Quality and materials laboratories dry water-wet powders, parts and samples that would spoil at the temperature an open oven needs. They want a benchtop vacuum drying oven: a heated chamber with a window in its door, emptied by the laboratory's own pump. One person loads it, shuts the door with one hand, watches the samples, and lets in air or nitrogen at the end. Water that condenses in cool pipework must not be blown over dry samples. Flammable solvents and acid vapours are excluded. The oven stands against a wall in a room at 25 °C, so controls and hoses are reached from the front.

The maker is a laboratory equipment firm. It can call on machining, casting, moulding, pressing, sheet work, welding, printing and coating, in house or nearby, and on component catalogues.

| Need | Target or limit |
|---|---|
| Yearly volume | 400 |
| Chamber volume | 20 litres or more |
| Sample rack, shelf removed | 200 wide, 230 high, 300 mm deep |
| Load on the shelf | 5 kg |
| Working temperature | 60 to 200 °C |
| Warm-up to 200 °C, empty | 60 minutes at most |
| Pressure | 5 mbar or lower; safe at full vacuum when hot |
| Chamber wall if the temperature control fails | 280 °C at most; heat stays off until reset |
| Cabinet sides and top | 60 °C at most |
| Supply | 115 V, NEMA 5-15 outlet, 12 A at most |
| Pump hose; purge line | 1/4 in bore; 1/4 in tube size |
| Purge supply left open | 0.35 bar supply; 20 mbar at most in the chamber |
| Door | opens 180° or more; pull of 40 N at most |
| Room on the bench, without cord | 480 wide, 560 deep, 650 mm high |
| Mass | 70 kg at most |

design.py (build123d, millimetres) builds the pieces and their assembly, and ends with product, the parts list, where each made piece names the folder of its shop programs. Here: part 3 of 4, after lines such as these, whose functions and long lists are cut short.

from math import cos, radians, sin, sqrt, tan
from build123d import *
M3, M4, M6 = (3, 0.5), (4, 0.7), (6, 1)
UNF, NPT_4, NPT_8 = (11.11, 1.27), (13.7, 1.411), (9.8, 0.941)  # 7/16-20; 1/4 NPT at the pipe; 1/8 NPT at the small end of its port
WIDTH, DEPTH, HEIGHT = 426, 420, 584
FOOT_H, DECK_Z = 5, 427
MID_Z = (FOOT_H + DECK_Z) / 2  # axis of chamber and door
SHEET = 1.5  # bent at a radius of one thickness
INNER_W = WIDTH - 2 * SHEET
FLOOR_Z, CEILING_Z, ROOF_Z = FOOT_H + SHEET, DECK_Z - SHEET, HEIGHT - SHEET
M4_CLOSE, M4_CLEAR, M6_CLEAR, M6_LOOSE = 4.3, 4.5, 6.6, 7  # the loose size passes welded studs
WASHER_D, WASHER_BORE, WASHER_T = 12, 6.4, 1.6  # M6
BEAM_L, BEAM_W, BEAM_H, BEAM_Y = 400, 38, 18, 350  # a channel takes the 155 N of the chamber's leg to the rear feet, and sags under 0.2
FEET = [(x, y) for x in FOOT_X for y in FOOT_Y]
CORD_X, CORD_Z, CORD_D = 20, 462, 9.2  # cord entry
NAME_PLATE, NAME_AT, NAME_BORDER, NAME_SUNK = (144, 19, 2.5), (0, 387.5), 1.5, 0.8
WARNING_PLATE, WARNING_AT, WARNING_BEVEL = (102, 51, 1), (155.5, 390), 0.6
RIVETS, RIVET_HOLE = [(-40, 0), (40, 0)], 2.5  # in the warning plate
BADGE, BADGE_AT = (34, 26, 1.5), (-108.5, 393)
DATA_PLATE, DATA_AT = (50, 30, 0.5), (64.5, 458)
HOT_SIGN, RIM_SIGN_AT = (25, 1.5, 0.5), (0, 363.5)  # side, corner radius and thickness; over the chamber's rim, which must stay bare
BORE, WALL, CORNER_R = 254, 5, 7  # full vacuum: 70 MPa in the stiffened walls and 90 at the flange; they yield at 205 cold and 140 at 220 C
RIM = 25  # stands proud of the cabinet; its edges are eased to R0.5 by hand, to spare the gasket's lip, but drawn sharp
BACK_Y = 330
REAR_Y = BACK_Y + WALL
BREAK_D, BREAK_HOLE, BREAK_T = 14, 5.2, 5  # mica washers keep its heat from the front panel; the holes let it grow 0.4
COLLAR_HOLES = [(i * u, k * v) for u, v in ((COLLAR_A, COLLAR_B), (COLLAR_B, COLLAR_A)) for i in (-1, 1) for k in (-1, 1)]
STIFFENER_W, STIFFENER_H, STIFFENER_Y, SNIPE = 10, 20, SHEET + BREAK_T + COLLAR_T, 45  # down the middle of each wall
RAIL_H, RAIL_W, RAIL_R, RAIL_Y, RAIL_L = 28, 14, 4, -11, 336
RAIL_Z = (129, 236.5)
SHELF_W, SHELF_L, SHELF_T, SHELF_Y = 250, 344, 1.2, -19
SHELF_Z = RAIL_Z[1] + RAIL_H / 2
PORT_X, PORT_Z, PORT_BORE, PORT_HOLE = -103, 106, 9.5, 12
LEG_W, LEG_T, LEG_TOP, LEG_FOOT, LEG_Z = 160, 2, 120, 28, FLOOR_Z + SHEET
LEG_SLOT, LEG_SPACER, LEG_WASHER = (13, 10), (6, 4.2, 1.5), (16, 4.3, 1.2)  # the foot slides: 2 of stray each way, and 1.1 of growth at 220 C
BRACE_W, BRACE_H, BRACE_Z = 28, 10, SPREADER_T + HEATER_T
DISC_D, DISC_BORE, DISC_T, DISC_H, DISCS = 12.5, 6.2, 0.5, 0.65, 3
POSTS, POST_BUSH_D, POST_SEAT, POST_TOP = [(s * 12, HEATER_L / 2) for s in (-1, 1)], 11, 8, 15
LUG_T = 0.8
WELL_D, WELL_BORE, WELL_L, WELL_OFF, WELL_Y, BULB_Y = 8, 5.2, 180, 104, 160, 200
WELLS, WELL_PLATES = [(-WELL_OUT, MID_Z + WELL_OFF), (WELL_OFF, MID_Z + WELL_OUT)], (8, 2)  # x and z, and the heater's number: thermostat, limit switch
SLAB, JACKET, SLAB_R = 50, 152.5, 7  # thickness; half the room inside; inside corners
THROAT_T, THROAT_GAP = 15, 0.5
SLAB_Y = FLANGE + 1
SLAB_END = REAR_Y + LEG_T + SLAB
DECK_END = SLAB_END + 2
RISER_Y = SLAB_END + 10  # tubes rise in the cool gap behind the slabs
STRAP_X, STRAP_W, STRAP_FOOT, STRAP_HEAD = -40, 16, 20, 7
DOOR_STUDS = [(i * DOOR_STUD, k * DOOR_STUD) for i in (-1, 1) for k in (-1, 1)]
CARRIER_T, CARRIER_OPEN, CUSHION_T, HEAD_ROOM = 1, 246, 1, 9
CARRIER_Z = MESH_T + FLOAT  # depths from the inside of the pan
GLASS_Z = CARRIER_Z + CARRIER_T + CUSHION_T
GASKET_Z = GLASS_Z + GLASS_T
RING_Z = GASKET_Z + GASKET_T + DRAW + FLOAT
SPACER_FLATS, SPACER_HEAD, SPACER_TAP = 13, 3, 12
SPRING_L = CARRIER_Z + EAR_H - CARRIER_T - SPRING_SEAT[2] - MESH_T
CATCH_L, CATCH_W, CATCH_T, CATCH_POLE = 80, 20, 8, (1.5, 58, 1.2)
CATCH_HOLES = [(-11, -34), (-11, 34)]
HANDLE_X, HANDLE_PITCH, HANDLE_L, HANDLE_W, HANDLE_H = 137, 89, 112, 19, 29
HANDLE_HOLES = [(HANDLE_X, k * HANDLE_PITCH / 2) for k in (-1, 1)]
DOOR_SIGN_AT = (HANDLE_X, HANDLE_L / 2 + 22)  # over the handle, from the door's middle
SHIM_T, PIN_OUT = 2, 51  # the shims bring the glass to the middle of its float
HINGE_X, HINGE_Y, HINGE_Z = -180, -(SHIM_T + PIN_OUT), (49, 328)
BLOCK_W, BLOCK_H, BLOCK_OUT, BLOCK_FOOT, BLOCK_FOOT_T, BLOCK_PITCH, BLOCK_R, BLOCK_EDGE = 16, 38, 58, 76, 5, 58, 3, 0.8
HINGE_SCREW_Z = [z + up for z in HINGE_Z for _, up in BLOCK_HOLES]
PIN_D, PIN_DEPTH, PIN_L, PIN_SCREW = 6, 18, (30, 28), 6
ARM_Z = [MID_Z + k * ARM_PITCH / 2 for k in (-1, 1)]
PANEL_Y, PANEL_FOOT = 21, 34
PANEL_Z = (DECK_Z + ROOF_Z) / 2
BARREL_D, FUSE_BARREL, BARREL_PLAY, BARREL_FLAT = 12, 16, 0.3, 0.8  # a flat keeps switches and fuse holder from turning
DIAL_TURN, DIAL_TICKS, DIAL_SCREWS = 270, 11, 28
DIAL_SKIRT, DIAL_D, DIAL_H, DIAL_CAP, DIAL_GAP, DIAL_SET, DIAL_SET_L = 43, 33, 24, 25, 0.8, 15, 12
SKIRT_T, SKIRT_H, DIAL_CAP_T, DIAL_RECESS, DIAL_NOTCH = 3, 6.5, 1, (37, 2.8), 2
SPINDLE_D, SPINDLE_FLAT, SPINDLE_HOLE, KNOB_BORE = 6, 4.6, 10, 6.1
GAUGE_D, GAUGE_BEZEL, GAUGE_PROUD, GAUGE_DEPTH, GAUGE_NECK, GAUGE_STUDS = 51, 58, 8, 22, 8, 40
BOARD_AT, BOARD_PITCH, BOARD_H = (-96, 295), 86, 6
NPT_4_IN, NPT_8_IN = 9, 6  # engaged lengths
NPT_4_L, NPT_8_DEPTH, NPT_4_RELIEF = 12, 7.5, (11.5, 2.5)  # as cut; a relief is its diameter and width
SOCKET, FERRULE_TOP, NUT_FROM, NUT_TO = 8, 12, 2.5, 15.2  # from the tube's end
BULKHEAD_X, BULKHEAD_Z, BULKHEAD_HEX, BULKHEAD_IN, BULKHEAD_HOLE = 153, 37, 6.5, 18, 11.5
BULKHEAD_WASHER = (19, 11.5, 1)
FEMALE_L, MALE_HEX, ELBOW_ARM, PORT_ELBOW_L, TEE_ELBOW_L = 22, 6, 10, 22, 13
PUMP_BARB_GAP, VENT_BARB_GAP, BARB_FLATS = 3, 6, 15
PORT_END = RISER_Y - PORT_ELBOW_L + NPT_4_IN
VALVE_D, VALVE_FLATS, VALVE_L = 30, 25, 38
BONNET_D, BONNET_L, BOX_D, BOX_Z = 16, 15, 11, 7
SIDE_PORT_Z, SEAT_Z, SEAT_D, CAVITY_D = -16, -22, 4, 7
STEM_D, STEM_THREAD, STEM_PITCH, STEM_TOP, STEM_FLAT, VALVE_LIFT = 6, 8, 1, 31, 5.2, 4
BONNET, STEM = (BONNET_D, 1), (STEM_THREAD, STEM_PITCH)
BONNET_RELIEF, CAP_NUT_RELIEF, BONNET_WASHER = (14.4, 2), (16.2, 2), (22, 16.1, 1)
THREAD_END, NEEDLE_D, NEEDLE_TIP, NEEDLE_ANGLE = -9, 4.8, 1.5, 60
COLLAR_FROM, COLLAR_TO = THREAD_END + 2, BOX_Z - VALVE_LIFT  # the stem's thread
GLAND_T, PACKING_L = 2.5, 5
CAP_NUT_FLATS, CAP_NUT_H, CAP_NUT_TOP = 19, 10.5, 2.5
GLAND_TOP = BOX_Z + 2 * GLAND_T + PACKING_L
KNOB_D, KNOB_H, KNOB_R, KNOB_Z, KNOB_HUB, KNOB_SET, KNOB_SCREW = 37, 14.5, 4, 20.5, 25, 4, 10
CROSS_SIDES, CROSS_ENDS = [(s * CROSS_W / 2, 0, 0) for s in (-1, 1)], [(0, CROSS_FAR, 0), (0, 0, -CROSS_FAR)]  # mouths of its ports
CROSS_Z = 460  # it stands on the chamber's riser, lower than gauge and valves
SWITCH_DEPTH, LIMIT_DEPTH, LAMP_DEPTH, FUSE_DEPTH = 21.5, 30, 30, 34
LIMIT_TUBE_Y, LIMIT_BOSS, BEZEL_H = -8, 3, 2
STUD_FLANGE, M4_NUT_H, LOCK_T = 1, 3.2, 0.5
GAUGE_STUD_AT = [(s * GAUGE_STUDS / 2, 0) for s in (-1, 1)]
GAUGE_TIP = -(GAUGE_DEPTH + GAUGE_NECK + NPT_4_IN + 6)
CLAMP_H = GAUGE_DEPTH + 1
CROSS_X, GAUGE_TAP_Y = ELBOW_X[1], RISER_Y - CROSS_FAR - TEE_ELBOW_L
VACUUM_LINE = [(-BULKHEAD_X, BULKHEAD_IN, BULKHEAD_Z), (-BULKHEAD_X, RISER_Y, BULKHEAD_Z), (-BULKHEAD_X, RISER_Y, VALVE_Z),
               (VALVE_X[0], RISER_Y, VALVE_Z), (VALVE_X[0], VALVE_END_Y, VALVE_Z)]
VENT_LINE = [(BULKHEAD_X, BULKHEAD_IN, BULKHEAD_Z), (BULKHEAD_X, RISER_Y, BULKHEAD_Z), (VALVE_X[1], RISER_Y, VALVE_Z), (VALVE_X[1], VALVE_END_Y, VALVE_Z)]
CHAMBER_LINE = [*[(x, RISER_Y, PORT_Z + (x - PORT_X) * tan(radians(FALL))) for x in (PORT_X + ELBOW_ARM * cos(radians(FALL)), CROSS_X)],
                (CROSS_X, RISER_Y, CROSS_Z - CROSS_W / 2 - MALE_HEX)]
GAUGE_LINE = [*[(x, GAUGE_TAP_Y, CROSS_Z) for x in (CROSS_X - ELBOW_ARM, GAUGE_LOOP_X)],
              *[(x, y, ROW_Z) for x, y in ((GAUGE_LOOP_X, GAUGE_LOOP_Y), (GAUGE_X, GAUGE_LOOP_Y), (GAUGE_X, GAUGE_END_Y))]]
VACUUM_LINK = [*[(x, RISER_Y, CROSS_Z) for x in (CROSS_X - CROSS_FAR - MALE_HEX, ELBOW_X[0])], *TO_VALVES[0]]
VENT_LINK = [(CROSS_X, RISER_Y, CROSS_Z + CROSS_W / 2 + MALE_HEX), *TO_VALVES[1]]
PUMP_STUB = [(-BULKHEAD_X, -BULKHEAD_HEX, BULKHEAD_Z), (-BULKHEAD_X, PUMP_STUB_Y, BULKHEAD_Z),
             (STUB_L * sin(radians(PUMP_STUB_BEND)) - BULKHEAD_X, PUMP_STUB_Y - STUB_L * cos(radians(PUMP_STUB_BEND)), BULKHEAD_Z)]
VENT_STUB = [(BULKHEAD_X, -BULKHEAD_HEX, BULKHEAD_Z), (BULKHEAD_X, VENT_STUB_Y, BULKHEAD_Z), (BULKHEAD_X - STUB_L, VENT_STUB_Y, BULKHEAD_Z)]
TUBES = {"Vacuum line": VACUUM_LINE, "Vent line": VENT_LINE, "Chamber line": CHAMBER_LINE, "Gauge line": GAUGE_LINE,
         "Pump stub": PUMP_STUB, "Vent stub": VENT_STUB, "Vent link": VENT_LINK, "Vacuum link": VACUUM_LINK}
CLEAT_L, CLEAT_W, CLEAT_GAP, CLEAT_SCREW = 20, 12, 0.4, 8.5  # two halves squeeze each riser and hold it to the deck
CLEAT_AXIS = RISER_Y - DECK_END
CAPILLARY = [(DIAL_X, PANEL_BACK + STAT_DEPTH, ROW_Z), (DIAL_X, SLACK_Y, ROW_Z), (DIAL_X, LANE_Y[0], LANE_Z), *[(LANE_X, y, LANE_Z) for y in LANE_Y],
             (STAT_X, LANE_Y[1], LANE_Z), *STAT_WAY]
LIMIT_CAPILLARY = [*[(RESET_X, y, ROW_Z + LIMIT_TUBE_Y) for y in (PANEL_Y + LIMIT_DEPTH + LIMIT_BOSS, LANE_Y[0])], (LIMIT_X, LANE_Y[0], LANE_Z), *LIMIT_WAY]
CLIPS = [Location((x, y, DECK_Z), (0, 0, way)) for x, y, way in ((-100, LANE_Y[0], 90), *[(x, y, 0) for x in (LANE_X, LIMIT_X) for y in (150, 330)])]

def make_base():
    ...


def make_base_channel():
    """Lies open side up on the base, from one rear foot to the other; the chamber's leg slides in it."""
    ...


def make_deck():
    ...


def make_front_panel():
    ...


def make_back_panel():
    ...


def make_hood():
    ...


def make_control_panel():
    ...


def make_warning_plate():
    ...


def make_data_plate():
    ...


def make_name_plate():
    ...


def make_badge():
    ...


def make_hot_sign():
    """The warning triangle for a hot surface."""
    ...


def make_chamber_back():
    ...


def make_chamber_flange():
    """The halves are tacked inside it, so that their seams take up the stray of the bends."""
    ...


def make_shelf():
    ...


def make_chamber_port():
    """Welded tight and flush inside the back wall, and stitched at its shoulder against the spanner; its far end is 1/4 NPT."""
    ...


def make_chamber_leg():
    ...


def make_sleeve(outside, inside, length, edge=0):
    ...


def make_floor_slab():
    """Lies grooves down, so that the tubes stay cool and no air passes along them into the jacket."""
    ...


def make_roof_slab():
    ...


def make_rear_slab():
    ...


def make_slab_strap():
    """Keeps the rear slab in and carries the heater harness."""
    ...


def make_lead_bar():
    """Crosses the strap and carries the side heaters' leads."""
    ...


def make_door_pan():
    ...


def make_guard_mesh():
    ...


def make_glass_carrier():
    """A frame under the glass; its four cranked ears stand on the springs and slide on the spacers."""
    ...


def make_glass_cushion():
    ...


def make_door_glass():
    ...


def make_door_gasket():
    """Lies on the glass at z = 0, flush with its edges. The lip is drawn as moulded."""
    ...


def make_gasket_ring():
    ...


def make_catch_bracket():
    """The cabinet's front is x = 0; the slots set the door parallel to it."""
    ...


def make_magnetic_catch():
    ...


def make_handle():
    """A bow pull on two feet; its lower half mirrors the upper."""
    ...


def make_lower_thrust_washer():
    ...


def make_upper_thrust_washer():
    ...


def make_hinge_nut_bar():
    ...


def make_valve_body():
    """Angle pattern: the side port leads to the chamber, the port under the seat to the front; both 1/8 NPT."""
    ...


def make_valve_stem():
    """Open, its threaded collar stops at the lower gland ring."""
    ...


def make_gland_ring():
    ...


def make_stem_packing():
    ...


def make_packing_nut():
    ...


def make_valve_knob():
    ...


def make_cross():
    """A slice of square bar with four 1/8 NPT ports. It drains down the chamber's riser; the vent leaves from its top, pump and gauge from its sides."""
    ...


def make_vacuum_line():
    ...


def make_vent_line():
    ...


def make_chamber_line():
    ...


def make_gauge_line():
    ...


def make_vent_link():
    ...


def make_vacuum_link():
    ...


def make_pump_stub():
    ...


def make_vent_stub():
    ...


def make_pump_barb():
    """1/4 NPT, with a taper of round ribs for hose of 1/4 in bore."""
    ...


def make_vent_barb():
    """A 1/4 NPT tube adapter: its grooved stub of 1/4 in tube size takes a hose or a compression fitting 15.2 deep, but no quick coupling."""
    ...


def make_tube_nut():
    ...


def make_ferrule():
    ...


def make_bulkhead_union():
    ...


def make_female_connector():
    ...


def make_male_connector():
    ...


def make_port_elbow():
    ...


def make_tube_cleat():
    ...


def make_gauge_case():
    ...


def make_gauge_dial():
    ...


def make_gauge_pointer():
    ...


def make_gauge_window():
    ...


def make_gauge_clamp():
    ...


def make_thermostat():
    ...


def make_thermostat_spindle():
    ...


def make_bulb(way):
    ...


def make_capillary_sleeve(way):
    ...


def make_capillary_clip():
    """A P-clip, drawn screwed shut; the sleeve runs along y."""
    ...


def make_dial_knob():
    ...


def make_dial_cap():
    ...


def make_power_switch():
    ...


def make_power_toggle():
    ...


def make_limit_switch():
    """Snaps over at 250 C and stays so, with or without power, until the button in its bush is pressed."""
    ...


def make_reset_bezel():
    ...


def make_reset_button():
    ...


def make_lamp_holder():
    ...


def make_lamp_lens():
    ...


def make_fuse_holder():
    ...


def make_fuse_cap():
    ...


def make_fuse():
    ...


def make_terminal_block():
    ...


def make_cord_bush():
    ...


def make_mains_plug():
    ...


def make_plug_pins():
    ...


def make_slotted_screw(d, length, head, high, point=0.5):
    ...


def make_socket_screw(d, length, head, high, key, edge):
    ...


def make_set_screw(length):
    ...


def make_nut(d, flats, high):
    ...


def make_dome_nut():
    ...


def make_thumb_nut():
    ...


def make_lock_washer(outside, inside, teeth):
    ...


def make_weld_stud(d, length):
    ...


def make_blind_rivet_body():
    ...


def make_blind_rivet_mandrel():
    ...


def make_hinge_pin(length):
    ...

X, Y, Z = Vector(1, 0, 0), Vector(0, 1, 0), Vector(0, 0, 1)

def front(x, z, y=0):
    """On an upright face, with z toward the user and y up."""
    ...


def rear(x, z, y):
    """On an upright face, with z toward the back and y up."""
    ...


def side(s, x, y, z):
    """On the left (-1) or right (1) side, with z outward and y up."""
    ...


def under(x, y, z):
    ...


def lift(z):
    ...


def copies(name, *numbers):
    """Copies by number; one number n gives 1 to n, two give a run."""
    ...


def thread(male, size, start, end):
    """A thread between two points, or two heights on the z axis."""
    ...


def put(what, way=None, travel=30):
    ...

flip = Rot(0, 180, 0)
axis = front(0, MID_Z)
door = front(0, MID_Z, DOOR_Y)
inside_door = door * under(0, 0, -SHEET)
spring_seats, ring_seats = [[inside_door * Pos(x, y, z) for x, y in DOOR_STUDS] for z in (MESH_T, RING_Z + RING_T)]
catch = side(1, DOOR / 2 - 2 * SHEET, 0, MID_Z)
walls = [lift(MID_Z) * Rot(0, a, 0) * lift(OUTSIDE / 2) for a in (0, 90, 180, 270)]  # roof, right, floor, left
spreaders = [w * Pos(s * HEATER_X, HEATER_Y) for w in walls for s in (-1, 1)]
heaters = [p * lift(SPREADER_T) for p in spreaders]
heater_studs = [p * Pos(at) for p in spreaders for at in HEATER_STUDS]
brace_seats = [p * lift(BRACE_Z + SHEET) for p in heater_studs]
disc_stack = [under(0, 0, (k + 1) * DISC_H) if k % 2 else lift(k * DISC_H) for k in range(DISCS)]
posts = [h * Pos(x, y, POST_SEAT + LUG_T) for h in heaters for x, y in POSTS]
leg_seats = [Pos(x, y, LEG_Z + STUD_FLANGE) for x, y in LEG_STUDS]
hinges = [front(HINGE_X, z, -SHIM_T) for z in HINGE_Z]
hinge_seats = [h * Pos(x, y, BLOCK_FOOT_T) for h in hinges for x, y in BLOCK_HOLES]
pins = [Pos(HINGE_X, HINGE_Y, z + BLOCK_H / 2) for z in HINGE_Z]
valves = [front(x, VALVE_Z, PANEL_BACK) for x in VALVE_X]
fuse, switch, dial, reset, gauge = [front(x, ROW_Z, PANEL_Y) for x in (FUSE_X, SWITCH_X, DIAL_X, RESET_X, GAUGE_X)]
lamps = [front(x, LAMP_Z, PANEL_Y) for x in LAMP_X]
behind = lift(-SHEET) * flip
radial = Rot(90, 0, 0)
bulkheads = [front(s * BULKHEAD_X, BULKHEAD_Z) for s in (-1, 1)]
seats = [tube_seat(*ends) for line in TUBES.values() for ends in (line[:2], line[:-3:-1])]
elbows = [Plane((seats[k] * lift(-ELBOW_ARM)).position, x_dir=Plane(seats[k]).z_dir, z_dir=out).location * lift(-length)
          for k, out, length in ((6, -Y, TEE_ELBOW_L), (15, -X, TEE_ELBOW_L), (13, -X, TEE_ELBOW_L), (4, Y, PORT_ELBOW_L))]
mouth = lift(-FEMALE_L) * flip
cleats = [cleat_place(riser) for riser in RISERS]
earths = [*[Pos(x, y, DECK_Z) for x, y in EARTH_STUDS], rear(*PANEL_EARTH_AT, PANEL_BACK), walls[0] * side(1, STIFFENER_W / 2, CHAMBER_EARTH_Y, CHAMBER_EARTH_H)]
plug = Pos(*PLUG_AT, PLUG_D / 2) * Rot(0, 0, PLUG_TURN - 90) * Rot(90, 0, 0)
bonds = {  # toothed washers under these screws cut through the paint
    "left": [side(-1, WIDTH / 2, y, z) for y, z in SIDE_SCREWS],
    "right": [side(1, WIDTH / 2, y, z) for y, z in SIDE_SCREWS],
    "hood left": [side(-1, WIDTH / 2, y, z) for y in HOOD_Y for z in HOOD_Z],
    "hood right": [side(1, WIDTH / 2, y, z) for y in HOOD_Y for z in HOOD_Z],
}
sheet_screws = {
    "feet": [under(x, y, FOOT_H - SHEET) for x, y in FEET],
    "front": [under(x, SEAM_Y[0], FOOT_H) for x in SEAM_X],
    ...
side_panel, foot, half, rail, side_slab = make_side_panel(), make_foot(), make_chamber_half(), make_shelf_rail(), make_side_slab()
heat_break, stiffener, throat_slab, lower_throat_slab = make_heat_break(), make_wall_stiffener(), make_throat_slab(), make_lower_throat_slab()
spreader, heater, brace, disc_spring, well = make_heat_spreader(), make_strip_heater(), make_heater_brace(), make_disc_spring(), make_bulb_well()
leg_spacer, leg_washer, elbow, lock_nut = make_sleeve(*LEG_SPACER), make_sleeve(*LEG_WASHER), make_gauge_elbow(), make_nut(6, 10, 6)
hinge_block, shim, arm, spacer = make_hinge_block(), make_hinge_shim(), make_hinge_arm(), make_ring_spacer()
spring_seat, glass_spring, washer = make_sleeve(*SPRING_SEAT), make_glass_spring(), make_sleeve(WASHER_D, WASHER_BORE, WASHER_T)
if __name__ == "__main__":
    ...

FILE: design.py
    body, stem, gland, packing, packing_nut, knob = make_valve_body(), make_valve_stem(), make_gland_ring(), make_stem_packing(), make_packing_nut(), make_valve_knob()
    tube_nut, ferrule, union, female, male = make_tube_nut(), make_ferrule(), make_bulkhead_union(), make_female_connector(), make_male_connector()
    clip, cleat, cleat_screw = make_capillary_clip(), make_tube_cleat(), make_slotted_screw(3.5, 22, 6.6, 2.6, 2.8)
    lamp_holder, lens, bonnet_washer = make_lamp_holder(), make_lamp_lens(), make_sleeve(*BONNET_WASHER)
    lock_washer, bonding_washer = make_lock_washer(8, M4_CLOSE, 11), make_lock_washer(7, 3.7, 10)
    sheet_screw, flange_screw = make_slotted_screw(3.5, 9.5, 6.6, 2.6, 2.8), make_slotted_screw(4, 12, 7.5, 2.6)
    stat_screw, catch_screw = make_slotted_screw(4, 6, 8, 3.1), make_slotted_screw(3, 8, 5.6, 2.4)
    hinge_screw, handle_screw = make_socket_screw(6, 16, 10, 6, 5, 0.6), make_socket_screw(4, 10, 7.6, 2.2, 2.5, 1.8)
    pin_screw, knob_screw, dial_screw = make_set_screw(4), make_set_screw(KNOB_SCREW), make_set_screw(DIAL_SET_L)
    heater_stud, door_stud, m4_stud = make_weld_stud(6, 20), make_weld_stud(6, 30), make_weld_stud(4, 12)
    m4_nut, dome_nut, thumb_nut = make_nut(4, 7, M4_NUT_H), make_dome_nut(), make_thumb_nut()
    barrel_nut, bonnet_nut, bulkhead_nut = make_nut(BARREL_D, 15, 2.5), make_nut(BONNET_D, 19, 3), make_nut(UNF[0], 16, 5)
    bulkhead_washer, rivet, mandrel = make_sleeve(*BULKHEAD_WASHER), make_blind_rivet_body(), make_blind_rivet_mandrel()
    hot_sign = make_hot_sign()

    assembly = Compound(children=[
        Pos(0, 0, FOOT_H) * make_base(),  # Base-1
        Pos(0, BEAM_Y, FLOOR_Z) * make_base_channel(),  # Base channel-1
        *[under(x, y, FOOT_H) * foot for x, y in FEET],  # Foot
        axis * make_front_panel(),  # Front panel-1
        *[side(s, INNER_W / 2, DEPTH / 2, MID_Z) * side_panel for s in (-1, 1)],  # Side panel
        rear(0, (FLOOR_Z + ROOF_Z) / 2, DEPTH) * make_back_panel(),  # Back panel-1
        Pos(0, 0, DECK_Z) * make_deck(),  # Deck-1
        Pos(0, 0, HEIGHT) * make_hood(),  # Hood-1
        front(0, PANEL_Z, PANEL_Y) * make_control_panel(),  # Control panel-1
        *[p * sheet_screw for places in sheet_screws.values() for p in places],  # Sheet screw
        *[p * bonding_washer for places in bonds.values() for p in places],  # Bonding washer
        front(*NAME_AT) * make_name_plate(),  # Name plate-1
        front(*WARNING_AT) * make_warning_plate(),  # Warning plate-1
        *[front(*WARNING_AT) * Pos(x, y, WARNING_PLATE[2]) * rivet for x, y in RIVETS],  # Plate rivet
        *[front(*WARNING_AT) * Pos(x, y, WARNING_PLATE[2]) * mandrel for x, y in RIVETS],  # Rivet mandrel
        front(*BADGE_AT) * make_badge(),  # Badge-1
        front(*DATA_AT, PANEL_Y) * make_data_plate(),  # Data plate-1
        *[p * hot_sign for p in (front(*RIM_SIGN_AT), door * Pos(*DOOR_SIGN_AT))],  # Hot sign

        *[axis * lift(RIM) * Rot(0, 0, a) * half for a in (180, 0)],  # Chamber half
        axis * lift(-BACK_Y) * make_chamber_back(),  # Chamber back-1
        axis * lift(-SHEET - BREAK_T) * make_chamber_flange(),  # Chamber flange-1
        *[axis * Pos(x, y, -SHEET - BREAK_T) * heat_break for x, y in COLLAR_HOLES],  # Heat break
        *[axis * Pos(x, y) * Rot(0, 0, -30) * flange_screw for x, y in COLLAR_HOLES],  # Flange screw
        *[side(s, BORE / 2, RAIL_Y + RAIL_L / 2, z) * flip * rail for s in (-1, 1) for z in RAIL_Z],  # Shelf rail
        Pos(0, SHELF_Y + SHELF_L / 2, SHELF_Z) * make_shelf(),  # Shelf-1
        rear(PORT_X, PORT_Z, BACK_Y) * make_chamber_port(),  # Chamber port-1
        Pos(0, REAR_Y, LEG_Z) * make_chamber_leg(),  # Chamber leg-1
        *[p * lift(-STUD_FLANGE) * m4_stud for p in leg_seats],  # Leg stud
        *[p * leg_spacer for p in leg_seats],  # Leg spacer
        *[p * lift(LEG_SPACER[2]) * leg_washer for p in leg_seats],  # Leg washer
        *[p * lift(LEG_SPACER[2] + LEG_WASHER[2]) * m4_nut for p in leg_seats],  # Leg nut
        *[w * Pos(0, STIFFENER_Y) * stiffener for w in walls],  # Wall stiffener

        *[p * heater_stud for p in heater_studs],  # Heater stud
        *[p * spreader for p in spreaders],  # Heat spreader
        *[rear(x, z, WELL_Y) * well for x, z in WELLS],  # Bulb well
        *[p * heater for p in heaters],  # Strip heater
        *[p * lift(BRACE_Z) * Rot(0, 0, 90) * brace for p in spreaders],  # Heater brace
        *[p * level * disc_spring for p in brace_seats for level in disc_stack],  # Disc spring
        *[p * lift(DISCS * DISC_H) * lock_nut for p in brace_seats],  # Brace nut
        *[p * lock_washer for p in posts],  # Terminal washer
        *[p * lift(LOCK_T) * m4_nut for p in posts],  # Terminal nut

        Pos(0, SLAB_Y, FLOOR_Z + SLAB) * flip * make_floor_slab(),  # Floor slab-1
        *[face(0, MID_Z - THROAT_GAP, SLAB_Y + THROAT_T / 2) * throat_slab for face in (rear, front)],  # Throat slab
        *[face(0, MID_Z, SLAB_Y + THROAT_T / 2) * Rot(0, 0, 180) * lower_throat_slab for face in (front, rear)],  # Lower throat slab
        *[side(s, JACKET, (SLAB_Y + SLAB_END) / 2, (FLOOR_Z + SLAB + MID_Z + JACKET) / 2) * side_slab for s in (-1, 1)],  # Side slab
        Pos(0, SLAB_Y, MID_Z + JACKET) * make_roof_slab(),  # Roof slab-1
        axis * lift(SLAB - SLAB_END) * make_rear_slab(),  # Rear slab-1
        Pos(STRAP_X, DECK_END, FLOOR_Z) * make_slab_strap(),  # Slab strap-1
        rear(0, MID_Z, DECK_END + SHEET) * make_lead_bar(),  # Lead bar-1

        *[h * lift(-SHIM_T) * shim for h in hinges],  # Hinge shim
        *[h * hinge_block for h in hinges],  # Hinge block
        front(HINGE_X, HINGE_SCREW_Z[0], SHEET) * make_hinge_nut_bar(),  # Hinge nut bar-1
        *[p * washer for p in hinge_seats],  # Hinge washer
        *[p * lift(WASHER_T) * hinge_screw for p in hinge_seats],  # Hinge screw
        pins[0] * lift(-PIN_DEPTH) * make_hinge_pin(PIN_L[0]),  # Lower hinge pin-1
        pins[1] * lift(-PIN_DEPTH) * make_hinge_pin(PIN_L[1]),  # Upper hinge pin-1
        *[h * Pos(0, BLOCK_H / 2 - PIN_SCREW, BLOCK_OUT) * pin_screw for h in hinges],  # Pin set screw
        pins[0] * make_lower_thrust_washer(),  # Lower thrust washer-1
        pins[1] * make_upper_thrust_washer(),  # Upper thrust washer-1
        door * make_door_pan(),  # Door pan-1
        *[Pos(HINGE_X, HINGE_Y, z) * arm for z in ARM_Z],  # Hinge arm
        door * Pos(HANDLE_X, 0) * make_handle(),  # Handle-1
        *[inside_door * Pos(x, y) * handle_screw for x, y in HANDLE_HOLES],  # Handle screw
        inside_door * make_guard_mesh(),  # Guard mesh-1
        inside_door * lift(CARRIER_Z) * make_glass_carrier(),  # Glass carrier-1
        inside_door * lift(CARRIER_Z + CARRIER_T) * make_glass_cushion(),  # Glass cushion-1
        inside_door * lift(GLASS_Z) * make_door_glass(),  # Door glass-1
        inside_door * lift(GASKET_Z) * make_door_gasket(),  # Door gasket-1
        inside_door * lift(RING_Z) * make_gasket_ring(),  # Gasket ring-1
        *[inside_door * Pos(x, y) * door_stud for x, y in DOOR_STUDS],  # Door stud
        *[p * spacer for p in spring_seats],  # Ring spacer
        *[p * glass_spring for p in spring_seats],  # Glass spring
        *[p * lift(SPRING_L) * spring_seat for p in spring_seats],  # Spring seat
        *[p * washer for p in ring_seats],  # Ring washer
        *[p * lift(WASHER_T) * dome_nut for p in ring_seats],  # Dome nut
        catch * make_catch_bracket(),  # Catch bracket-1
        catch * make_magnetic_catch(),  # Magnetic catch-1
        *[catch * Pos(x, y, SHEET) * catch_screw for x, y in CATCH_HOLES],  # Catch screw

        *[v * Rot(0, 0, 180) * body for v in valves],  # Valve body
        *[v * stem for v in valves],  # Valve stem
        *[v * lift(z) * gland for z in (BOX_Z, GLAND_TOP - GLAND_T) for v in valves],  # Gland ring
        *[v * lift(BOX_Z + GLAND_T) * packing for v in valves],  # Stem packing
        *[v * lift(GLAND_TOP) * packing_nut for v in valves],  # Packing nut
        *[v * lift(SHEET) * bonnet_washer for v in valves],  # Bonnet washer
        *[v * lift(SHEET + BONNET_WASHER[2]) * bonnet_nut for v in valves],  # Bonnet nut
        valves[0] * lift(KNOB_Z) * knob,  # Vacuum knob-1
        valves[1] * lift(KNOB_Z) * knob,  # Vent knob-1
        *[v * lift(KNOB_Z + KNOB_SET) * radial * lift(STEM_FLAT - STEM_D / 2 + KNOB_SCREW) * knob_screw for v in valves],  # Knob set screw
        Pos(CROSS_X, RISER_Y, CROSS_Z) * Rot(0, 0, 90) * Rot(0, 90, 0) * make_cross(),  # Cross-1
        *[seats[k] * lift(-MALE_HEX) * male for k in (1, 3, 5, 12, 14)],  # Male connector
        elbows[0] * elbow,  # Gauge elbow-1
        elbows[1] * elbow,  # Vacuum elbow-1
        elbows[2] * elbow,  # Vent elbow-1
        elbows[3] * make_port_elbow(),  # Port elbow-1
        *[b * bulkhead_washer for b in bulkheads],  # Bulkhead washer
        *[b * union for b in bulkheads],  # Bulkhead union
        *[b * behind * bulkhead_nut for b in bulkheads],  # Bulkhead nut
        *[seats[k] * female for k in (7, 9, 11)],  # Female connector
        *[s * ferrule for s in seats],  # Ferrule
        *[s * tube_nut for s in seats],  # Tube nut
        Pos(VACUUM_LINE[0]) * make_vacuum_line(),  # Vacuum line-1
        Pos(VENT_LINE[0]) * make_vent_line(),  # Vent line-1
        Pos(CHAMBER_LINE[0]) * make_chamber_line(),  # Chamber line-1
        *[c * p * cleat for p in (Location(), under(0, 0, 2 * CLEAT_AXIS)) for c in cleats],  # Tube cleat
        *[c * Pos(CLEAT_SCREW, 0, 2 * CLEAT_AXIS) * cleat_screw for c in cleats],  # Cleat screw
        Pos(GAUGE_LINE[0]) * make_gauge_line(),  # Gauge line-1
        Pos(VENT_LINK[0]) * make_vent_link(),  # Vent link-1
        Pos(VACUUM_LINK[0]) * make_vacuum_link(),  # Vacuum link-1
        Pos(PUMP_STUB[0]) * make_pump_stub(),  # Pump stub-1
        Pos(VENT_STUB[0]) * make_vent_stub(),  # Vent stub-1
        seats[9] * mouth * make_pump_barb(),  # Pump barb-1
        seats[11] * mouth * make_vent_barb(),  # Vent barb-1

        gauge * make_gauge_case(),  # Gauge case-1
        gauge * make_gauge_dial(),  # Gauge dial-1
        gauge * make_gauge_pointer(),  # Gauge pointer-1
        gauge * make_gauge_window(),  # Gauge window-1
        gauge * lift(-SHEET - CLAMP_H) * Rot(0, 0, 90) * make_gauge_clamp(),  # Gauge clamp-1
        *[gauge * Pos(x, y, -CLAMP_H) * behind * thumb_nut for x, y in GAUGE_STUD_AT],  # Thumb nut
        dial * lift(-SHEET) * make_thermostat(),  # Thermostat-1
        dial * lift(-SHEET) * make_thermostat_spindle(),  # Thermostat spindle-1
        Pos(CAPILLARY[0]) * make_bulb(CAPILLARY),  # Thermostat bulb-1

        Pos(CAPILLARY[0]) * make_capillary_sleeve(CAPILLARY),  # Capillary sleeve-1
        *[p * clip for p in CLIPS],  # Capillary clip
        *[dial * Pos(0, s * DIAL_SCREWS / 2) * stat_screw for s in (-1, 1)],  # Thermostat screw
        dial * lift(DIAL_GAP) * make_dial_knob(),  # Dial knob-1
        dial * lift(DIAL_GAP + DIAL_H - DIAL_CAP_T) * make_dial_cap(),  # Dial cap-1
        dial * lift(DIAL_GAP + DIAL_SET) * radial * lift(SPINDLE_FLAT - SPINDLE_D / 2 + DIAL_SET_L) * dial_screw,  # Dial set screw-1
        switch * make_power_switch(),  # Power switch-1
        switch * make_power_toggle(),  # Power toggle-1
        reset * make_limit_switch(),  # Limit switch-1
        Pos(LIMIT_CAPILLARY[0]) * make_bulb(LIMIT_CAPILLARY),  # Limit bulb-1
        Pos(LIMIT_CAPILLARY[0]) * make_capillary_sleeve(LIMIT_CAPILLARY),  # Limit sleeve-1
        reset * make_reset_bezel(),  # Reset bezel-1
        reset * make_reset_button(),  # Reset button-1
        lamps[0] * lamp_holder,  # White lamp-1
        lamps[0] * lens,  # White lens-1
        *[p * lamp_holder for p in lamps[1:]],  # Red lamp
        *[p * lens for p in lamps[1:]],  # Red lens
        *[p * barrel_nut for p in (switch, *[p * behind for p in lamps])],  # Barrel nut
        fuse * make_fuse_holder(),  # Fuse holder-1
        fuse * make_fuse_cap(),  # Fuse cap-1
        fuse * make_fuse(),  # Fuse-1
        fuse * behind * bonnet_nut,  # Fuse holder nut-1
        Pos(*BOARD_AT, DECK_Z) * make_terminal_block(),  # Terminal block-1
        *[p * m4_stud for p in earths],  # Earth stud
        *[p * lift(STUD_FLANGE + z) * m4_nut for z in (0, M4_NUT_H + LUG_T + LOCK_T) for p in earths],  # Earth nut
        *[p * lift(STUD_FLANGE + M4_NUT_H + LUG_T) * lock_washer for p in earths],  # Toothed lock washer
        rear(CORD_X, CORD_Z, DEPTH) * make_cord_bush(),  # Cord bush-1
        plug * make_mains_plug(),  # Mains plug-1
        plug * make_plug_pins(),  # Plug pins-1
    ])

    GREEN, TEAL, BRIGHT = "#8fae88 paint", "#55bdb4 paint", "stainless steel"
    DC01, S235, SS304, SS430, BRASS, FIBRE = "steel DC01", "mild steel S235", "stainless steel 304", "stainless steel 430", "brass C360", "ceramic fibre board"
    BARREL = (BARREL_D, 1)
    made = {
        "Base": (DC01, GREEN), "Base channel": (DC01, GREEN), "Front panel": (DC01, GREEN), "Side panel": (DC01, GREEN), "Back panel": (DC01, GREEN),
        "Deck": (DC01, GREEN), "Hood": (DC01, GREEN), "Control panel": (DC01, "#5e4f30 paint"),
        "Name plate": ("aluminium 6061-T6", "#3c474a paint"), "Warning plate": ("aluminium 5052-H32", "black paint"),
        "Badge": ("aluminium 5052-H32", GREEN), "Data plate": ("aluminium 5052-H32", "aluminium"),
        "Chamber half": (SS304, BRIGHT), "Chamber back": (SS304, BRIGHT), "Chamber flange": (SS304, BRIGHT), "Heat break": ("mica sheet", "#b9ae94 plastic"),
        "Shelf rail": (SS304, BRIGHT), "Shelf": (SS304, BRIGHT), "Chamber leg": (SS304, BRIGHT), "Wall stiffener": (SS304, BRIGHT),
        "Chamber port": (SS304, BRIGHT, thread(True, NPT_4, PORT_END - BACK_Y, PORT_END - BACK_Y - NPT_4_L)),
        "Heat spreader": ("aluminium 6061-T6", "aluminium"), "Bulb well": ("aluminium 6061-T6", "aluminium"), "Heater brace": (SS430, BRIGHT),
        **{f"{name} slab": (FIBRE, "#e6dcae plastic") for name in ("Floor", "Throat", "Lower throat", "Side", "Roof", "Rear")},
        "Slab strap": ("galvanised steel DX51D", "zinc steel"), "Lead bar": ("galvanised steel DX51D", "zinc steel"),
        "Hinge block": (S235, GREEN), "Hinge shim": (DC01, GREEN), "Hinge nut bar": (S235, "zinc steel"),
        "Lower thrust washer": ("phosphor bronze", "bronze"), "Upper thrust washer": ("phosphor bronze", "bronze"),
        "Door pan": (DC01, TEAL), "Hinge arm": (S235, TEAL), "Handle": ("phenolic laminate", "#857b76 plastic"),
        "Guard mesh": (DC01, "#45433e paint"), "Glass cushion": ("silicone", "#a7a2a8 rubber"), "Door gasket": ("silicone", "#a7a2a8 rubber"),
        "Gasket ring": (DC01, GREEN), "Ring spacer": ("stainless steel 303", BRIGHT, thread(False, M6, 0, SPACER_TAP)),
        "Glass carrier": (SS304, BRIGHT), "Glass spring": (SS304, BRIGHT), "Catch bracket": (DC01, TEAL),
        "Valve body": (BRASS, "brass", thread(True, BONNET, BONNET_L, BONNET_RELIEF[1]), thread(False, STEM, BOX_Z, THREAD_END), thread(False, NPT_8, -VALVE_L, NPT_8_DEPTH - VALVE_L),
                       thread(False, NPT_8, (VALVE_FLATS / 2, 0, SIDE_PORT_Z), (VALVE_FLATS / 2 - NPT_8_DEPTH, 0, SIDE_PORT_Z))),
        "Valve stem": ("stainless steel 303", BRIGHT, thread(True, STEM, COLLAR_FROM, COLLAR_TO)),
        "Gland ring": (BRASS, "brass"), "Stem packing": ("PTFE", "white plastic"),
        "Packing nut": (BRASS, "brass", thread(False, BONNET, CAP_NUT_TOP - CAP_NUT_H, -CAP_NUT_RELIEF[1])),
        "Cross": (BRASS, "brass", *[thread(False, NPT_8, p, tuple(Vector(p) - NPT_8_DEPTH * Vector(p).normalized())) for p in CROSS_SIDES + CROSS_ENDS]),
        **{name: (SS304, BRIGHT) for name in TUBES}, "Tube cleat": ("aluminium 6061-T6", "aluminium"),
        "Pump barb": ("stainless steel 303", BRIGHT, thread(True, NPT_4, -NPT_4_IN, PUMP_BARB_GAP - NPT_4_RELIEF[1])),
        "Vent barb": (BRASS, "brass", thread(True, NPT_4, -NPT_4_IN, NPT_4_L - NPT_4_IN)),
        "Gauge clamp": ("galvanised steel DX51D", "zinc steel"), "Dial knob": ("phenolic laminate", "#34302c plastic"), "Dial cap": ("aluminium 5052-H32", "aluminium"),
    }

    def unit(name, material, finish, grams, *threads):
        return {"bought": name, "material": material, "finish": finish, "grams": grams} | ({"threads": list(threads)} if threads else {})

    def fitting(name, grams, *threads):
        return unit(name, "stainless steel 316", BRIGHT, grams, *threads)

    def stud(size, length, grams, material=SS304, finish=BRIGHT):
        return unit(f"weld stud M{size[0]} x {length}, ISO 13918 PT, {material}", material, finish, grams, thread(True, size, STUD_FLANGE, length))

    def elbow_end(z):
        return thread(True, UNF, (ELBOW_ARM, 0, z), (ELBOW_ARM + SOCKET, 0, z))

    GAUGE = "back-entry panel vacuum gauge 50, 0 to 30 inHg, 1/4 NPT"
    STAT = "capillary thermostat 50-220 C, 16 A, bulb 5 x 65, sleeved tube 900"
    TOGGLE = "toggle switch M12, on-off, SPST, 15 A 125 V"
    LIMIT = "capillary safety cut-out thermostat 250 C, manual reset, changeover 16 A, bulb 5 x 65, sleeved tube 700"
    HOLDER = "panel fuse holder 6.3 x 32, 15 A 250 V, screw cap"
    WHITE_LAMP, RED_LAMP = [f"panel indicator lamp 12 mm, neon, 115 V AC, {colour}" for colour in ("white", "red")]
    RIVET = "blind rivet ISO 15977, 2.4 x 6, aluminium with steel mandrel, set in 2.5"
    PLUG = "NEMA mains plug 5-15P, 15 A 125 V, rewirable"
    bought = {
        "Foot": unit("rubber foot 32 x 5 with steel washer, 25 kg", "rubber", "black rubber", 6),
        "Sheet screw": {"bought": "TAPPING 3.5x9.5", "finish": GREEN},
        "Flange screw": unit("slotted round head screw M4 x 12", SS304, GREEN, 1.7, thread(True, M4, 0, -12)),
        "Plate rivet": unit(RIVET, "aluminium AlMg3.5", "aluminium", 0.08), "Rivet mandrel": unit(RIVET, "mild steel", "zinc steel", 0.1),
        "Hot sign": unit("hot surface warning sign ISO 7010 W017, triangle 25, aluminium 0.5", "aluminium", "#f2c21a paint", 0.36),
        "Leg spacer": unit("round spacer 4.2 x 6 x 1.5, stainless", SS304, BRIGHT, 0.2), "Leg washer": unit("penny washer M4 16 x 1.2", "zinc steel", "zinc steel", 1.8),
        "Strip heater": unit("mica strip heater 250 x 50 x 4, stainless sheath, 120 V 150 W, M4 posts", SS430, BRIGHT, 220,
                             *[thread(True, M4, (x, y, POST_SEAT), (x, y, POST_TOP)) for x, y in POSTS]),
        "Heater stud": stud(M6, 20, 3.8), "Door stud": stud(M6, 30, 5.5, S235, "copper"), "Earth stud": stud(M4, 12, 1.1), "Leg stud": stud(M4, 12, 1.1),
        "Disc spring": unit("disc spring DIN 2093 B, 12.5 x 6.2 x 0.5, stainless", "stainless spring steel 301", BRIGHT, 0.36) | {"flexible": True},
        "Brace nut": unit("all-metal lock nut DIN 980 V M6, stainless, waxed", SS304, BRIGHT, 2.6, thread(False, M6, 0, 6)),
        **{name: {"bought": "ISO4032 M4", "finish": BRIGHT} for name in ("Terminal nut", "Earth nut", "Leg nut")},
        **{name: unit("toothed lock washer DIN 6798 A 4.3", SS304, BRIGHT, 0.1) for name in ("Toothed lock washer", "Terminal washer")},
        "Bonding washer": unit("toothed lock washer DIN 6798 A 3.7", SS304, BRIGHT, 0.1),
        "Hinge screw": {"bought": "ISO4762 M6x16", "finish": GREEN}, "Pin set screw": {"bought": "ISO4026 M4x4"},
        "Hinge washer": {"bought": "ISO7089 M6", "finish": GREEN}, "Ring washer": {"bought": "ISO7089 M6"},
        "Lower hinge pin": {"bought": f"ISO2338 6x{PIN_L[0]}"}, "Upper hinge pin": {"bought": f"ISO2338 6x{PIN_L[1]}"},
        "Handle screw": {"bought": "ISO7380 M4x10"}, "Dome nut": {"bought": "DIN1587 M6", "finish": "chrome"},
        "Door glass": unit("tempered glass pane 296 x 296 x 12, corners clipped, edges ground", "glass", "clear", 2600),
        "Spring seat": unit("shim ring 10 x 16 x 0.5, stainless, DIN 988", SS304, BRIGHT, 0.5), "Catch screw": {"bought": "ISO7045 M3x8"},
        "Magnetic catch": unit("magnetic catch 80 x 20 x 8, ferrite magnet in aluminium case, 80 N, to 200 C", "aluminium", "aluminium", 48,
                               *[thread(False, M3, (x, y, 0), (x, y, -CATCH_T)) for x, y in CATCH_HOLES]),
        "Bonnet washer": unit("shim ring 16 x 22 x 1, steel, DIN 988", "steel", "steel", 1.4),
        "Bonnet nut": unit("panel nut M16x1", "brass", "nickel", 2.7, thread(False, BONNET, 0, 3)),
        "Fuse holder nut": unit("panel nut M16x1", "brass", "nickel", 2.7, thread(False, BONNET, 0, 3)),
        "Barrel nut": unit("panel nut M12x1", "brass", "nickel", 1.7, thread(False, BARREL, 0, 2.5)),
        "Knob set screw": {"bought": f"ISO4026 M4x{KNOB_SCREW}"}, "Dial set screw": {"bought": f"ISO4026 M4x{DIAL_SET_L}"},
        "Male connector": fitting("male connector 1/4 in tube x 1/8 NPT", 14, thread(True, NPT_8, -NPT_8_IN, 1), thread(True, UNF, MALE_HEX, MALE_HEX + SOCKET)),
        **{name: fitting("male elbow 1/4 in tube x 1/8 NPT", 28, thread(True, NPT_8, -NPT_8_IN, 3), elbow_end(TEE_ELBOW_L)) for name in ("Gauge elbow", "Vacuum elbow", "Vent elbow")},
        "Port elbow": fitting("female elbow 1/4 in tube x 1/4 NPT", 40, thread(False, NPT_4, 0, NPT_4_IN + 3), elbow_end(PORT_ELBOW_L)),
        "Bulkhead union": fitting("bulkhead union 1/4 in tube", 29, thread(True, UNF, BULKHEAD_HEX, BULKHEAD_HEX + SOCKET), thread(True, UNF, 0, -BULKHEAD_IN - SOCKET)),
        "Bulkhead washer": unit("flat washer 7/16 in, 11.5 x 19 x 1, stainless", SS304, BRIGHT, 1.4),
        "Bulkhead nut": fitting("bulkhead lock nut 7/16-20", 5, thread(False, UNF, 0, 5)),
        "Female connector": fitting("female connector 1/4 in tube x 1/4 NPT", 41, thread(True, UNF, 0, SOCKET), thread(False, NPT_4, -FEMALE_L, NPT_4_IN + 4 - FEMALE_L)),
        "Ferrule": fitting("compression ferrule 1/4 in", 1.3),
        "Tube nut": fitting("compression nut 1/4 in, 7/16-20", 8.5, thread(False, UNF, NUT_FROM, FERRULE_TOP)),
        "Cleat screw": {"bought": "TAPPING 3.5x22"},
        "Gauge case": unit(GAUGE, S235, "chrome", 110, thread(True, NPT_4, GAUGE_TIP, GAUGE_TIP + 13),
                           *[thread(True, M4, (x, y, -GAUGE_DEPTH), (x, y, -GAUGE_DEPTH - 16)) for x, y in GAUGE_STUD_AT]),
        "Gauge dial": unit(GAUGE, "aluminium", "#e4dfc0 paint", 2.4), "Gauge pointer": unit(GAUGE, "aluminium", "black paint", 0.2),
        "Gauge window": unit(GAUGE, "acrylic", "clear", 3), "Thumb nut": {"bought": "DIN466 M4"},
        "Thermostat": unit(STAT, "phenolic plastic", "white plastic", 65, *[thread(False, M4, (0, s * DIAL_SCREWS / 2, 0), (0, s * DIAL_SCREWS / 2, -6.5)) for s in (-1, 1)]),
        "Thermostat spindle": unit(STAT, "zinc steel", "zinc steel", 6),
        "Thermostat bulb": unit(STAT, "copper", "copper", 14) | {"flexible": True},  # only its capillary bends; the bulb is stiff
        "Capillary sleeve": unit(STAT, "silicone", "white rubber", 4),
        "Capillary clip": unit("nylon P-clip 3 mm, 10 wide, M4, black", "PA6", "black plastic", 0.5) | {"flexible": True},
        "Thermostat screw": {"bought": "ISO7045 M4x6"},
        "Power switch": unit(TOGGLE, "brass", "nickel", 21, thread(True, BARREL, -SHEET, 10)), "Power toggle": unit(TOGGLE, "brass", "chrome", 5.5),
        "Limit switch": unit(LIMIT, "phenolic plastic", "white plastic", 60, thread(True, BARREL, -SHEET, BEZEL_H)), "Reset button": unit(LIMIT, "phenolic plastic", "#4a3c34 plastic", 0.6),
        "Limit bulb": unit(LIMIT, "copper", "copper", 13) | {"flexible": True},  # only its capillary bends; the bulb is stiff
        "Limit sleeve": unit(LIMIT, "silicone", "white rubber", 3),
        "Reset bezel": unit("round panel nut M12x1", "brass", "nickel", 1, thread(False, BARREL, 0, BEZEL_H)),
        "White lamp": unit(WHITE_LAMP, "brass", "nickel", 15, thread(True, BARREL, 0, -LAMP_DEPTH)), "White lens": unit(WHITE_LAMP, "PC", "#e8e4d4 plastic", 0.6),
        "Red lamp": unit(RED_LAMP, "brass", "nickel", 15, thread(True, BARREL, 0, -LAMP_DEPTH)), "Red lens": unit(RED_LAMP, "PC", "#c01830 plastic", 0.6),
        "Fuse holder": unit(HOLDER, "phenolic plastic", "nickel", 14, thread(True, BONNET, 0, -12), thread(False, (10, 1), 4.5, -3)),
        "Fuse cap": unit(HOLDER, "phenolic plastic", "black plastic", 3, thread(True, (10, 1), -2, 4.5)),
        "Fuse": unit("ceramic cartridge fuse 3AB 12 A 250 V", "ceramic steatite", "white ceramic", 2.5),
        "Terminal block": unit("terminal block, 5 poles of six 6.3 tabs, 25 A 300 V", "phenolic plastic", "black plastic", 62),
        "Cord bush": unit("strain relief bushing, hole 15.9 x 14, round cord 9.2", "PA6", "black plastic", 3),
        "Mains plug": unit(PLUG, "PA6", "#77736e plastic", 35), "Plug pins": unit(PLUG, "brass", "brass", 8),
    }
    pieces = {name: {"folder": name.lower().replace(" ", "_"), "material": material, "finish": finish} | ({"threads": threads} if threads else {})
              for name, (material, finish, *threads) in made.items()}
    pieces |= {name: {"folder": "valve_knob", "material": "phenolic laminate", "finish": finish} for name, finish in (("Vacuum knob", "#94403f plastic"), ("Vent knob", "#3e3b3a plastic"))}

    joins = [
        # TIG: the long seams rooted from inside and filled from outside, the back tight from inside, the rails plugged, the rest stitched
        ["Chamber half-1", "Chamber half-2", "weld"],
        *[[piece, h, "weld"] for piece in ("Chamber back-1", "Chamber flange-1") for h in copies("Chamber half", 2)],
        *[[r, f"Chamber half-{k // 2 + 1}", "weld"] for k, r in enumerate(copies("Shelf rail", 4))],
        *[[piece, "Chamber back-1", "weld"] for piece in ("Chamber port-1", "Chamber leg-1")],
        *[[f"Wall stiffener-{k}", f"Chamber half-{h}", "weld"] for k, h in ((1, 1), (1, 2), (2, 2), (3, 1), (3, 2), (4, 1))],
        *[[s, "Chamber flange-1", "weld"] for s in copies("Wall stiffener", 4)],
        *[[f"Bulb well-{k}", f"Heat spreader-{n}", "weld"] for k, n in enumerate(WELL_PLATES, 1)],
        *[[a, "Door pan-1", "weld"] for a in copies("Hinge arm", 2)],
        # Stud welds
        *[[f"Heater stud-{k + 1}", "Chamber half-1" if p.position.X < 0 else "Chamber half-2", "weld"] for k, p in enumerate(heater_studs)],
        *[[s, "Door pan-1", "weld"] for s in copies("Door stud", 4)],
        *[[s, "Base channel-1", "weld"] for s in copies("Leg stud", 2)],
        *[[s, on, "weld"] for s, on in zip(copies("Earth stud", 5), ["Deck-1"] * 3 + ["Control panel-1", "Wall stiffener-1"])],
        # Spot welds
        ["Lead bar-1", "Slab strap-1", "weld"], ["Catch bracket-1", "Door pan-1", "weld"], ["Base channel-1", "Base-1", "weld"],
        # Each nut swages its ferrule onto the tube
        *[[f"Ferrule-{2 * k + end}", f"{name}-1", "crimp"] for k, name in enumerate(TUBES) for end in (1, 2)],
        # RTV silicone adhesive for 260 C beds the glass in its carrier and bonds the gasket to it; heat shears that bond with under 0.2 MPa
        *[["Glass cushion-1", p, "glue"] for p in ("Glass carrier-1", "Door glass-1")],
        ["Door gasket-1", "Door glass-1", "glue"],
        ["Hot sign-1", "Front panel-1", "glue"], ["Hot sign-2", "Door pan-1", "glue"],  # the same adhesive, as both places get hot
        # Acrylic adhesive
        *[[p, "Front panel-1", "glue"] for p in ("Name plate-1", "Warning plate-1", "Badge-1")],
        ["Data plate-1", "Control panel-1", "glue"], ["Dial cap-1", "Dial knob-1", "glue"],
        ["Cord bush-1", "Back panel-1", "snap"],
        *[[r, p, "stake"] for r in copies("Plate rivet", 2) for p in ("Warning plate-1", "Front panel-1")],
        ["Floor slab-1", "Base-1", "rests"], *[[s, "Floor slab-1", "rests"] for s in ("Rear slab-1", *copies("Lower throat slab", 2))],
        *[[f"Throat slab-{k}", f"Chamber half-{k}", "rests"] for k in (1, 2)],
        *[j for s in copies("Side slab", 2) for j in ([s, "Floor slab-1", "rests"], ["Roof slab-1", s, "rests"])],
    ]

    def job_steps(piece, jobs):
        names = iter(copies(piece, sum(map(len, jobs.values()))))
        return {job: put([next(names) for _ in places], Plane(places[0]).z_dir, 12) for job, places in jobs.items()}

    drive, bond = job_steps("Sheet screw", sheet_screws), job_steps("Bonding washer", bonds)

    def heater_steps(k):
        out, pair, four = Plane(walls[k - 1]).z_dir, (2 * k - 1, 2 * k), (4 * k - 3, 4 * k)
        plates = [f"@plate {n}" if n in WELL_PLATES else f"Heat spreader-{n}" for n in pair]
        discs = copies("Disc spring", 4 * DISCS * (k - 1) + 1, 4 * DISCS * k)
        return [put(what, out) for what in (*plates, copies("Strip heater", *pair), copies("Heater brace", *pair),
                                            *[discs[level::DISCS] for level in range(DISCS)], copies("Brace nut", *four))]

    def valve_steps(k, *fittings):
        """A valve is packed and gets its fittings in the vice, then goes into the panel by itself."""
        inside = (f"Valve stem-{k}", f"Gland ring-{k}", f"Stem packing-{k}", f"Gland ring-{k + 2}")
        return [{"group": f"valve {k}", "steps": [put(f"Valve body-{k}"), *fittings, put(f"Male connector-{k}", Y), *gland_steps(2 * k), *[put(p, -Y, 50) for p in inside]]},
                put(f"@valve {k}", Y, 70)]

    def gland_steps(*numbers):
        """Ferrule and nut go on the fitting finger-tight; the tube is pushed through them."""
        return [put(f"{piece}-{k}", Plane(seats[k - 1]).z_dir, 12) for k in numbers for piece in ("Ferrule", "Tube nut")]

    def stub_steps(name, barb, connector, seat):
        back = Plane(seats[seat - 1]).z_dir
        return [{"group": name, "steps": [put(f"Female connector-{connector}"), put(barb, -back), *gland_steps(seat), put(f"{name}-1", back)]}, put(f"@{name}", -Y)]

    order = [
        put("Base-1"), {"group": "channel", "steps": [put("Base channel-1"), put(copies("Leg stud", 2), Z)]}, put("@channel", Z),
        put(copies("Foot", 4), -Z), drive["feet"], put("Floor slab-1", Z),
        {"group": "chamber", "steps": [
            put("Chamber half-1"), put(copies("Shelf rail", 2), X, 150),
            {"group": "right half", "steps": [put("Chamber half-2"), put(copies("Shelf rail", 3, 4), -X, 150)]}, put("@right half", X), put("Chamber flange-1", -Y, 50),
            {"group": "back wall", "steps": [put("Chamber back-1"), put("Chamber port-1", Y)]}, put("@back wall", Y),
            {"group": "roof stiffener", "steps": [put("Wall stiffener-1"), put("Earth stud-5", X)]},
            *[put(what, Plane(w).z_dir) for what, w in zip(("@roof stiffener", *copies("Wall stiffener", 2, 4)), walls)], put("Chamber leg-1", Y),
            *[put(copies("Heater stud", 4 * k + 1, 4 * k + 4), Plane(w).z_dir) for k, w in enumerate(walls)],
            put("Earth nut-5", X, 12),
            *[{"group": f"plate {n}", "steps": [put(f"Heat spreader-{n}"), put(f"Bulb well-{k}", Plane(spreaders[n - 1]).z_dir)]} for k, n in enumerate(WELL_PLATES, 1)],
            *[step for k in (1, 2, 3, 4) for step in heater_steps(k)],
            # The leads go on at the bench, before the chamber is lowered
            *[put(copies(piece, 4 * k + 1, 4 * k + 4), Plane(w).z_dir) for k, w in enumerate(walls) for piece in ("Terminal washer", "Terminal nut")],
            put("Toothed lock washer-5", X, 12), put("Earth nut-10", X, 12),
            put(copies("Heat break", 8), -Y, 50),
            {"group": "front", "steps": [
                put("Front panel-1"), put("Hinge nut bar-1", Y), put(copies("Hinge shim", 2), -Y), put(copies("Hinge block", 2), -Y),
                put(copies("Hinge washer", 4), -Y, 70), put(copies("Hinge screw", 4), -Y, 70),
                put(["Lower hinge pin-1", "Upper hinge pin-1"], Z), put(copies("Pin set screw", 2), -Y), put(["Lower thrust washer-1", "Upper thrust washer-1"], Z),
                put(copies("Bulkhead washer", 2), -Y), put(copies("Bulkhead union", 2), -Y), put(copies("Bulkhead nut", 2), Y), *gland_steps(1, 3, 9, 11)]},
            put("@front", -Y, 70), put(copies("Flange screw", 8), -Y)]},
        put("@chamber", Z, 80), drive["front"], *[put(copies(piece, 2), Z) for piece in ("Leg spacer", "Leg washer", "Leg nut")],
        put("Rear slab-1", Y, 90), {"group": "strap", "steps": [put("Slab strap-1"), put("Lead bar-1", Y)]}, put("@strap", Y, 60), drive["strap foot"],
        put("Port elbow-1", Y), *gland_steps(5), put("Chamber line-1", Plane(seats[4]).z_dir, 120),
        put(["Vacuum line-1", "Vent line-1"], Y, 420),
        *[put([f"Throat slab-{k}", f"Lower throat slab-{k}"], way, 220) for k, way in ((1, -X), (2, X))],
        put("Side slab-1", -X, 70), put("Side slab-2", X, 70), {"put": ["Roof slab-1"], "path": [65 * Z, -420 * Y]},
        {"group": "deck", "steps": [put("Deck-1"), put(copies("Earth stud", 3), Z), put(["Terminal block-1", *copies("Earth nut", 3)], Z), drive["units"]]},
        {"put": ["@deck"], "path": [25 * Z, -460 * Y]}, drive["strap head"],
        {"put": copies("Tube cleat", 3), "path": [40 * Z, -15 * Y]}, put(copies("Tube cleat", 4, 6), Y), put(copies("Cleat screw", 3), Y),
        {"group": "cross", "steps": [put("Cross-1"), put("Gauge elbow-1", -Y), *[put(f"Male connector-{k}", way) for k, way in ((3, -Z), (4, Z), (5, -X))], *gland_steps(6, 7, 13, 15)]},
        put("@cross", Z), put("Gauge line-1", -X), put("Vacuum link-1", -X), put("Vent link-1", Z),
        {"group": "controls", "steps": [
            put("Control panel-1"), put("Earth stud-4", Y), put("Earth nut-4", Y),
            *valve_steps(1, put("Vacuum elbow-1", -X), *gland_steps(16)), *valve_steps(2, put("Vent elbow-1", -X), *gland_steps(14)),
            put(copies("Bonnet washer", 2), -Y, 40), put(copies("Bonnet nut", 2), -Y, 40), put(copies("Packing nut", 2), -Y),
            put(["Vacuum knob-1", "Vent knob-1"], -Y), put(copies("Knob set screw", 2), -Z, 20),
            # The connector is made up at the bench, with a second spanner on the gauge's square
            {"group": "gauge", "steps": [put(["Gauge case-1", "Gauge dial-1", "Gauge pointer-1", "Gauge window-1"]), put("Female connector-1", Y), *gland_steps(8)]},
            put("@gauge", -Y, 90), put("Gauge clamp-1", Y, 80), put(copies("Thumb nut", 2), Y),
            put(["Thermostat-1", "Thermostat spindle-1"], Y, 60), put(copies("Thermostat screw", 2), -Y),
            put(["Power switch-1", "Power toggle-1"], Y, 60), put("Barrel nut-1", -Y), put(["Limit switch-1", "Reset button-1"], Y, 60), put("Reset bezel-1", -Y),
            put(["White lamp-1", "White lens-1"], -Y, 50), *[put([f"Red lamp-{k}", f"Red lens-{k}"], -Y, 50) for k in (1, 2)], put(copies("Barrel nut", 2, 4), Y, 50),
            put("Fuse holder-1", -Y, 50), put("Fuse holder nut-1", Y, 50), put("Fuse-1", -Y, 40), put("Fuse cap-1", -Y), put("Data plate-1", -Y)]},
        put("@controls", -Y, 20), drive["panel"], drive["deck"], put("Dial knob-1", -Y), put("Dial set screw-1", -Z, 20), put("Dial cap-1", -Y),
        # Each capillary comes coiled on its unit, and is only unrolled and led to its well here
        {"put": ["Thermostat bulb-1", "Capillary sleeve-1"], "in_place": "threaded"}, {"put": ["Limit bulb-1", "Limit sleeve-1"], "in_place": "threaded"},
        put(copies("Capillary clip", len(CLIPS)), Z, 12), drive["clips"],
        put("Back panel-1", Y), drive["back"], put("Side panel-1", -X), bond["left"], drive["left"], put("Side panel-2", X), bond["right"], drive["right"],
        put("Cord bush-1", Y), put(["Mains plug-1", "Plug pins-1"], Z),  # the bush is closed on the cord first, and goes in with it
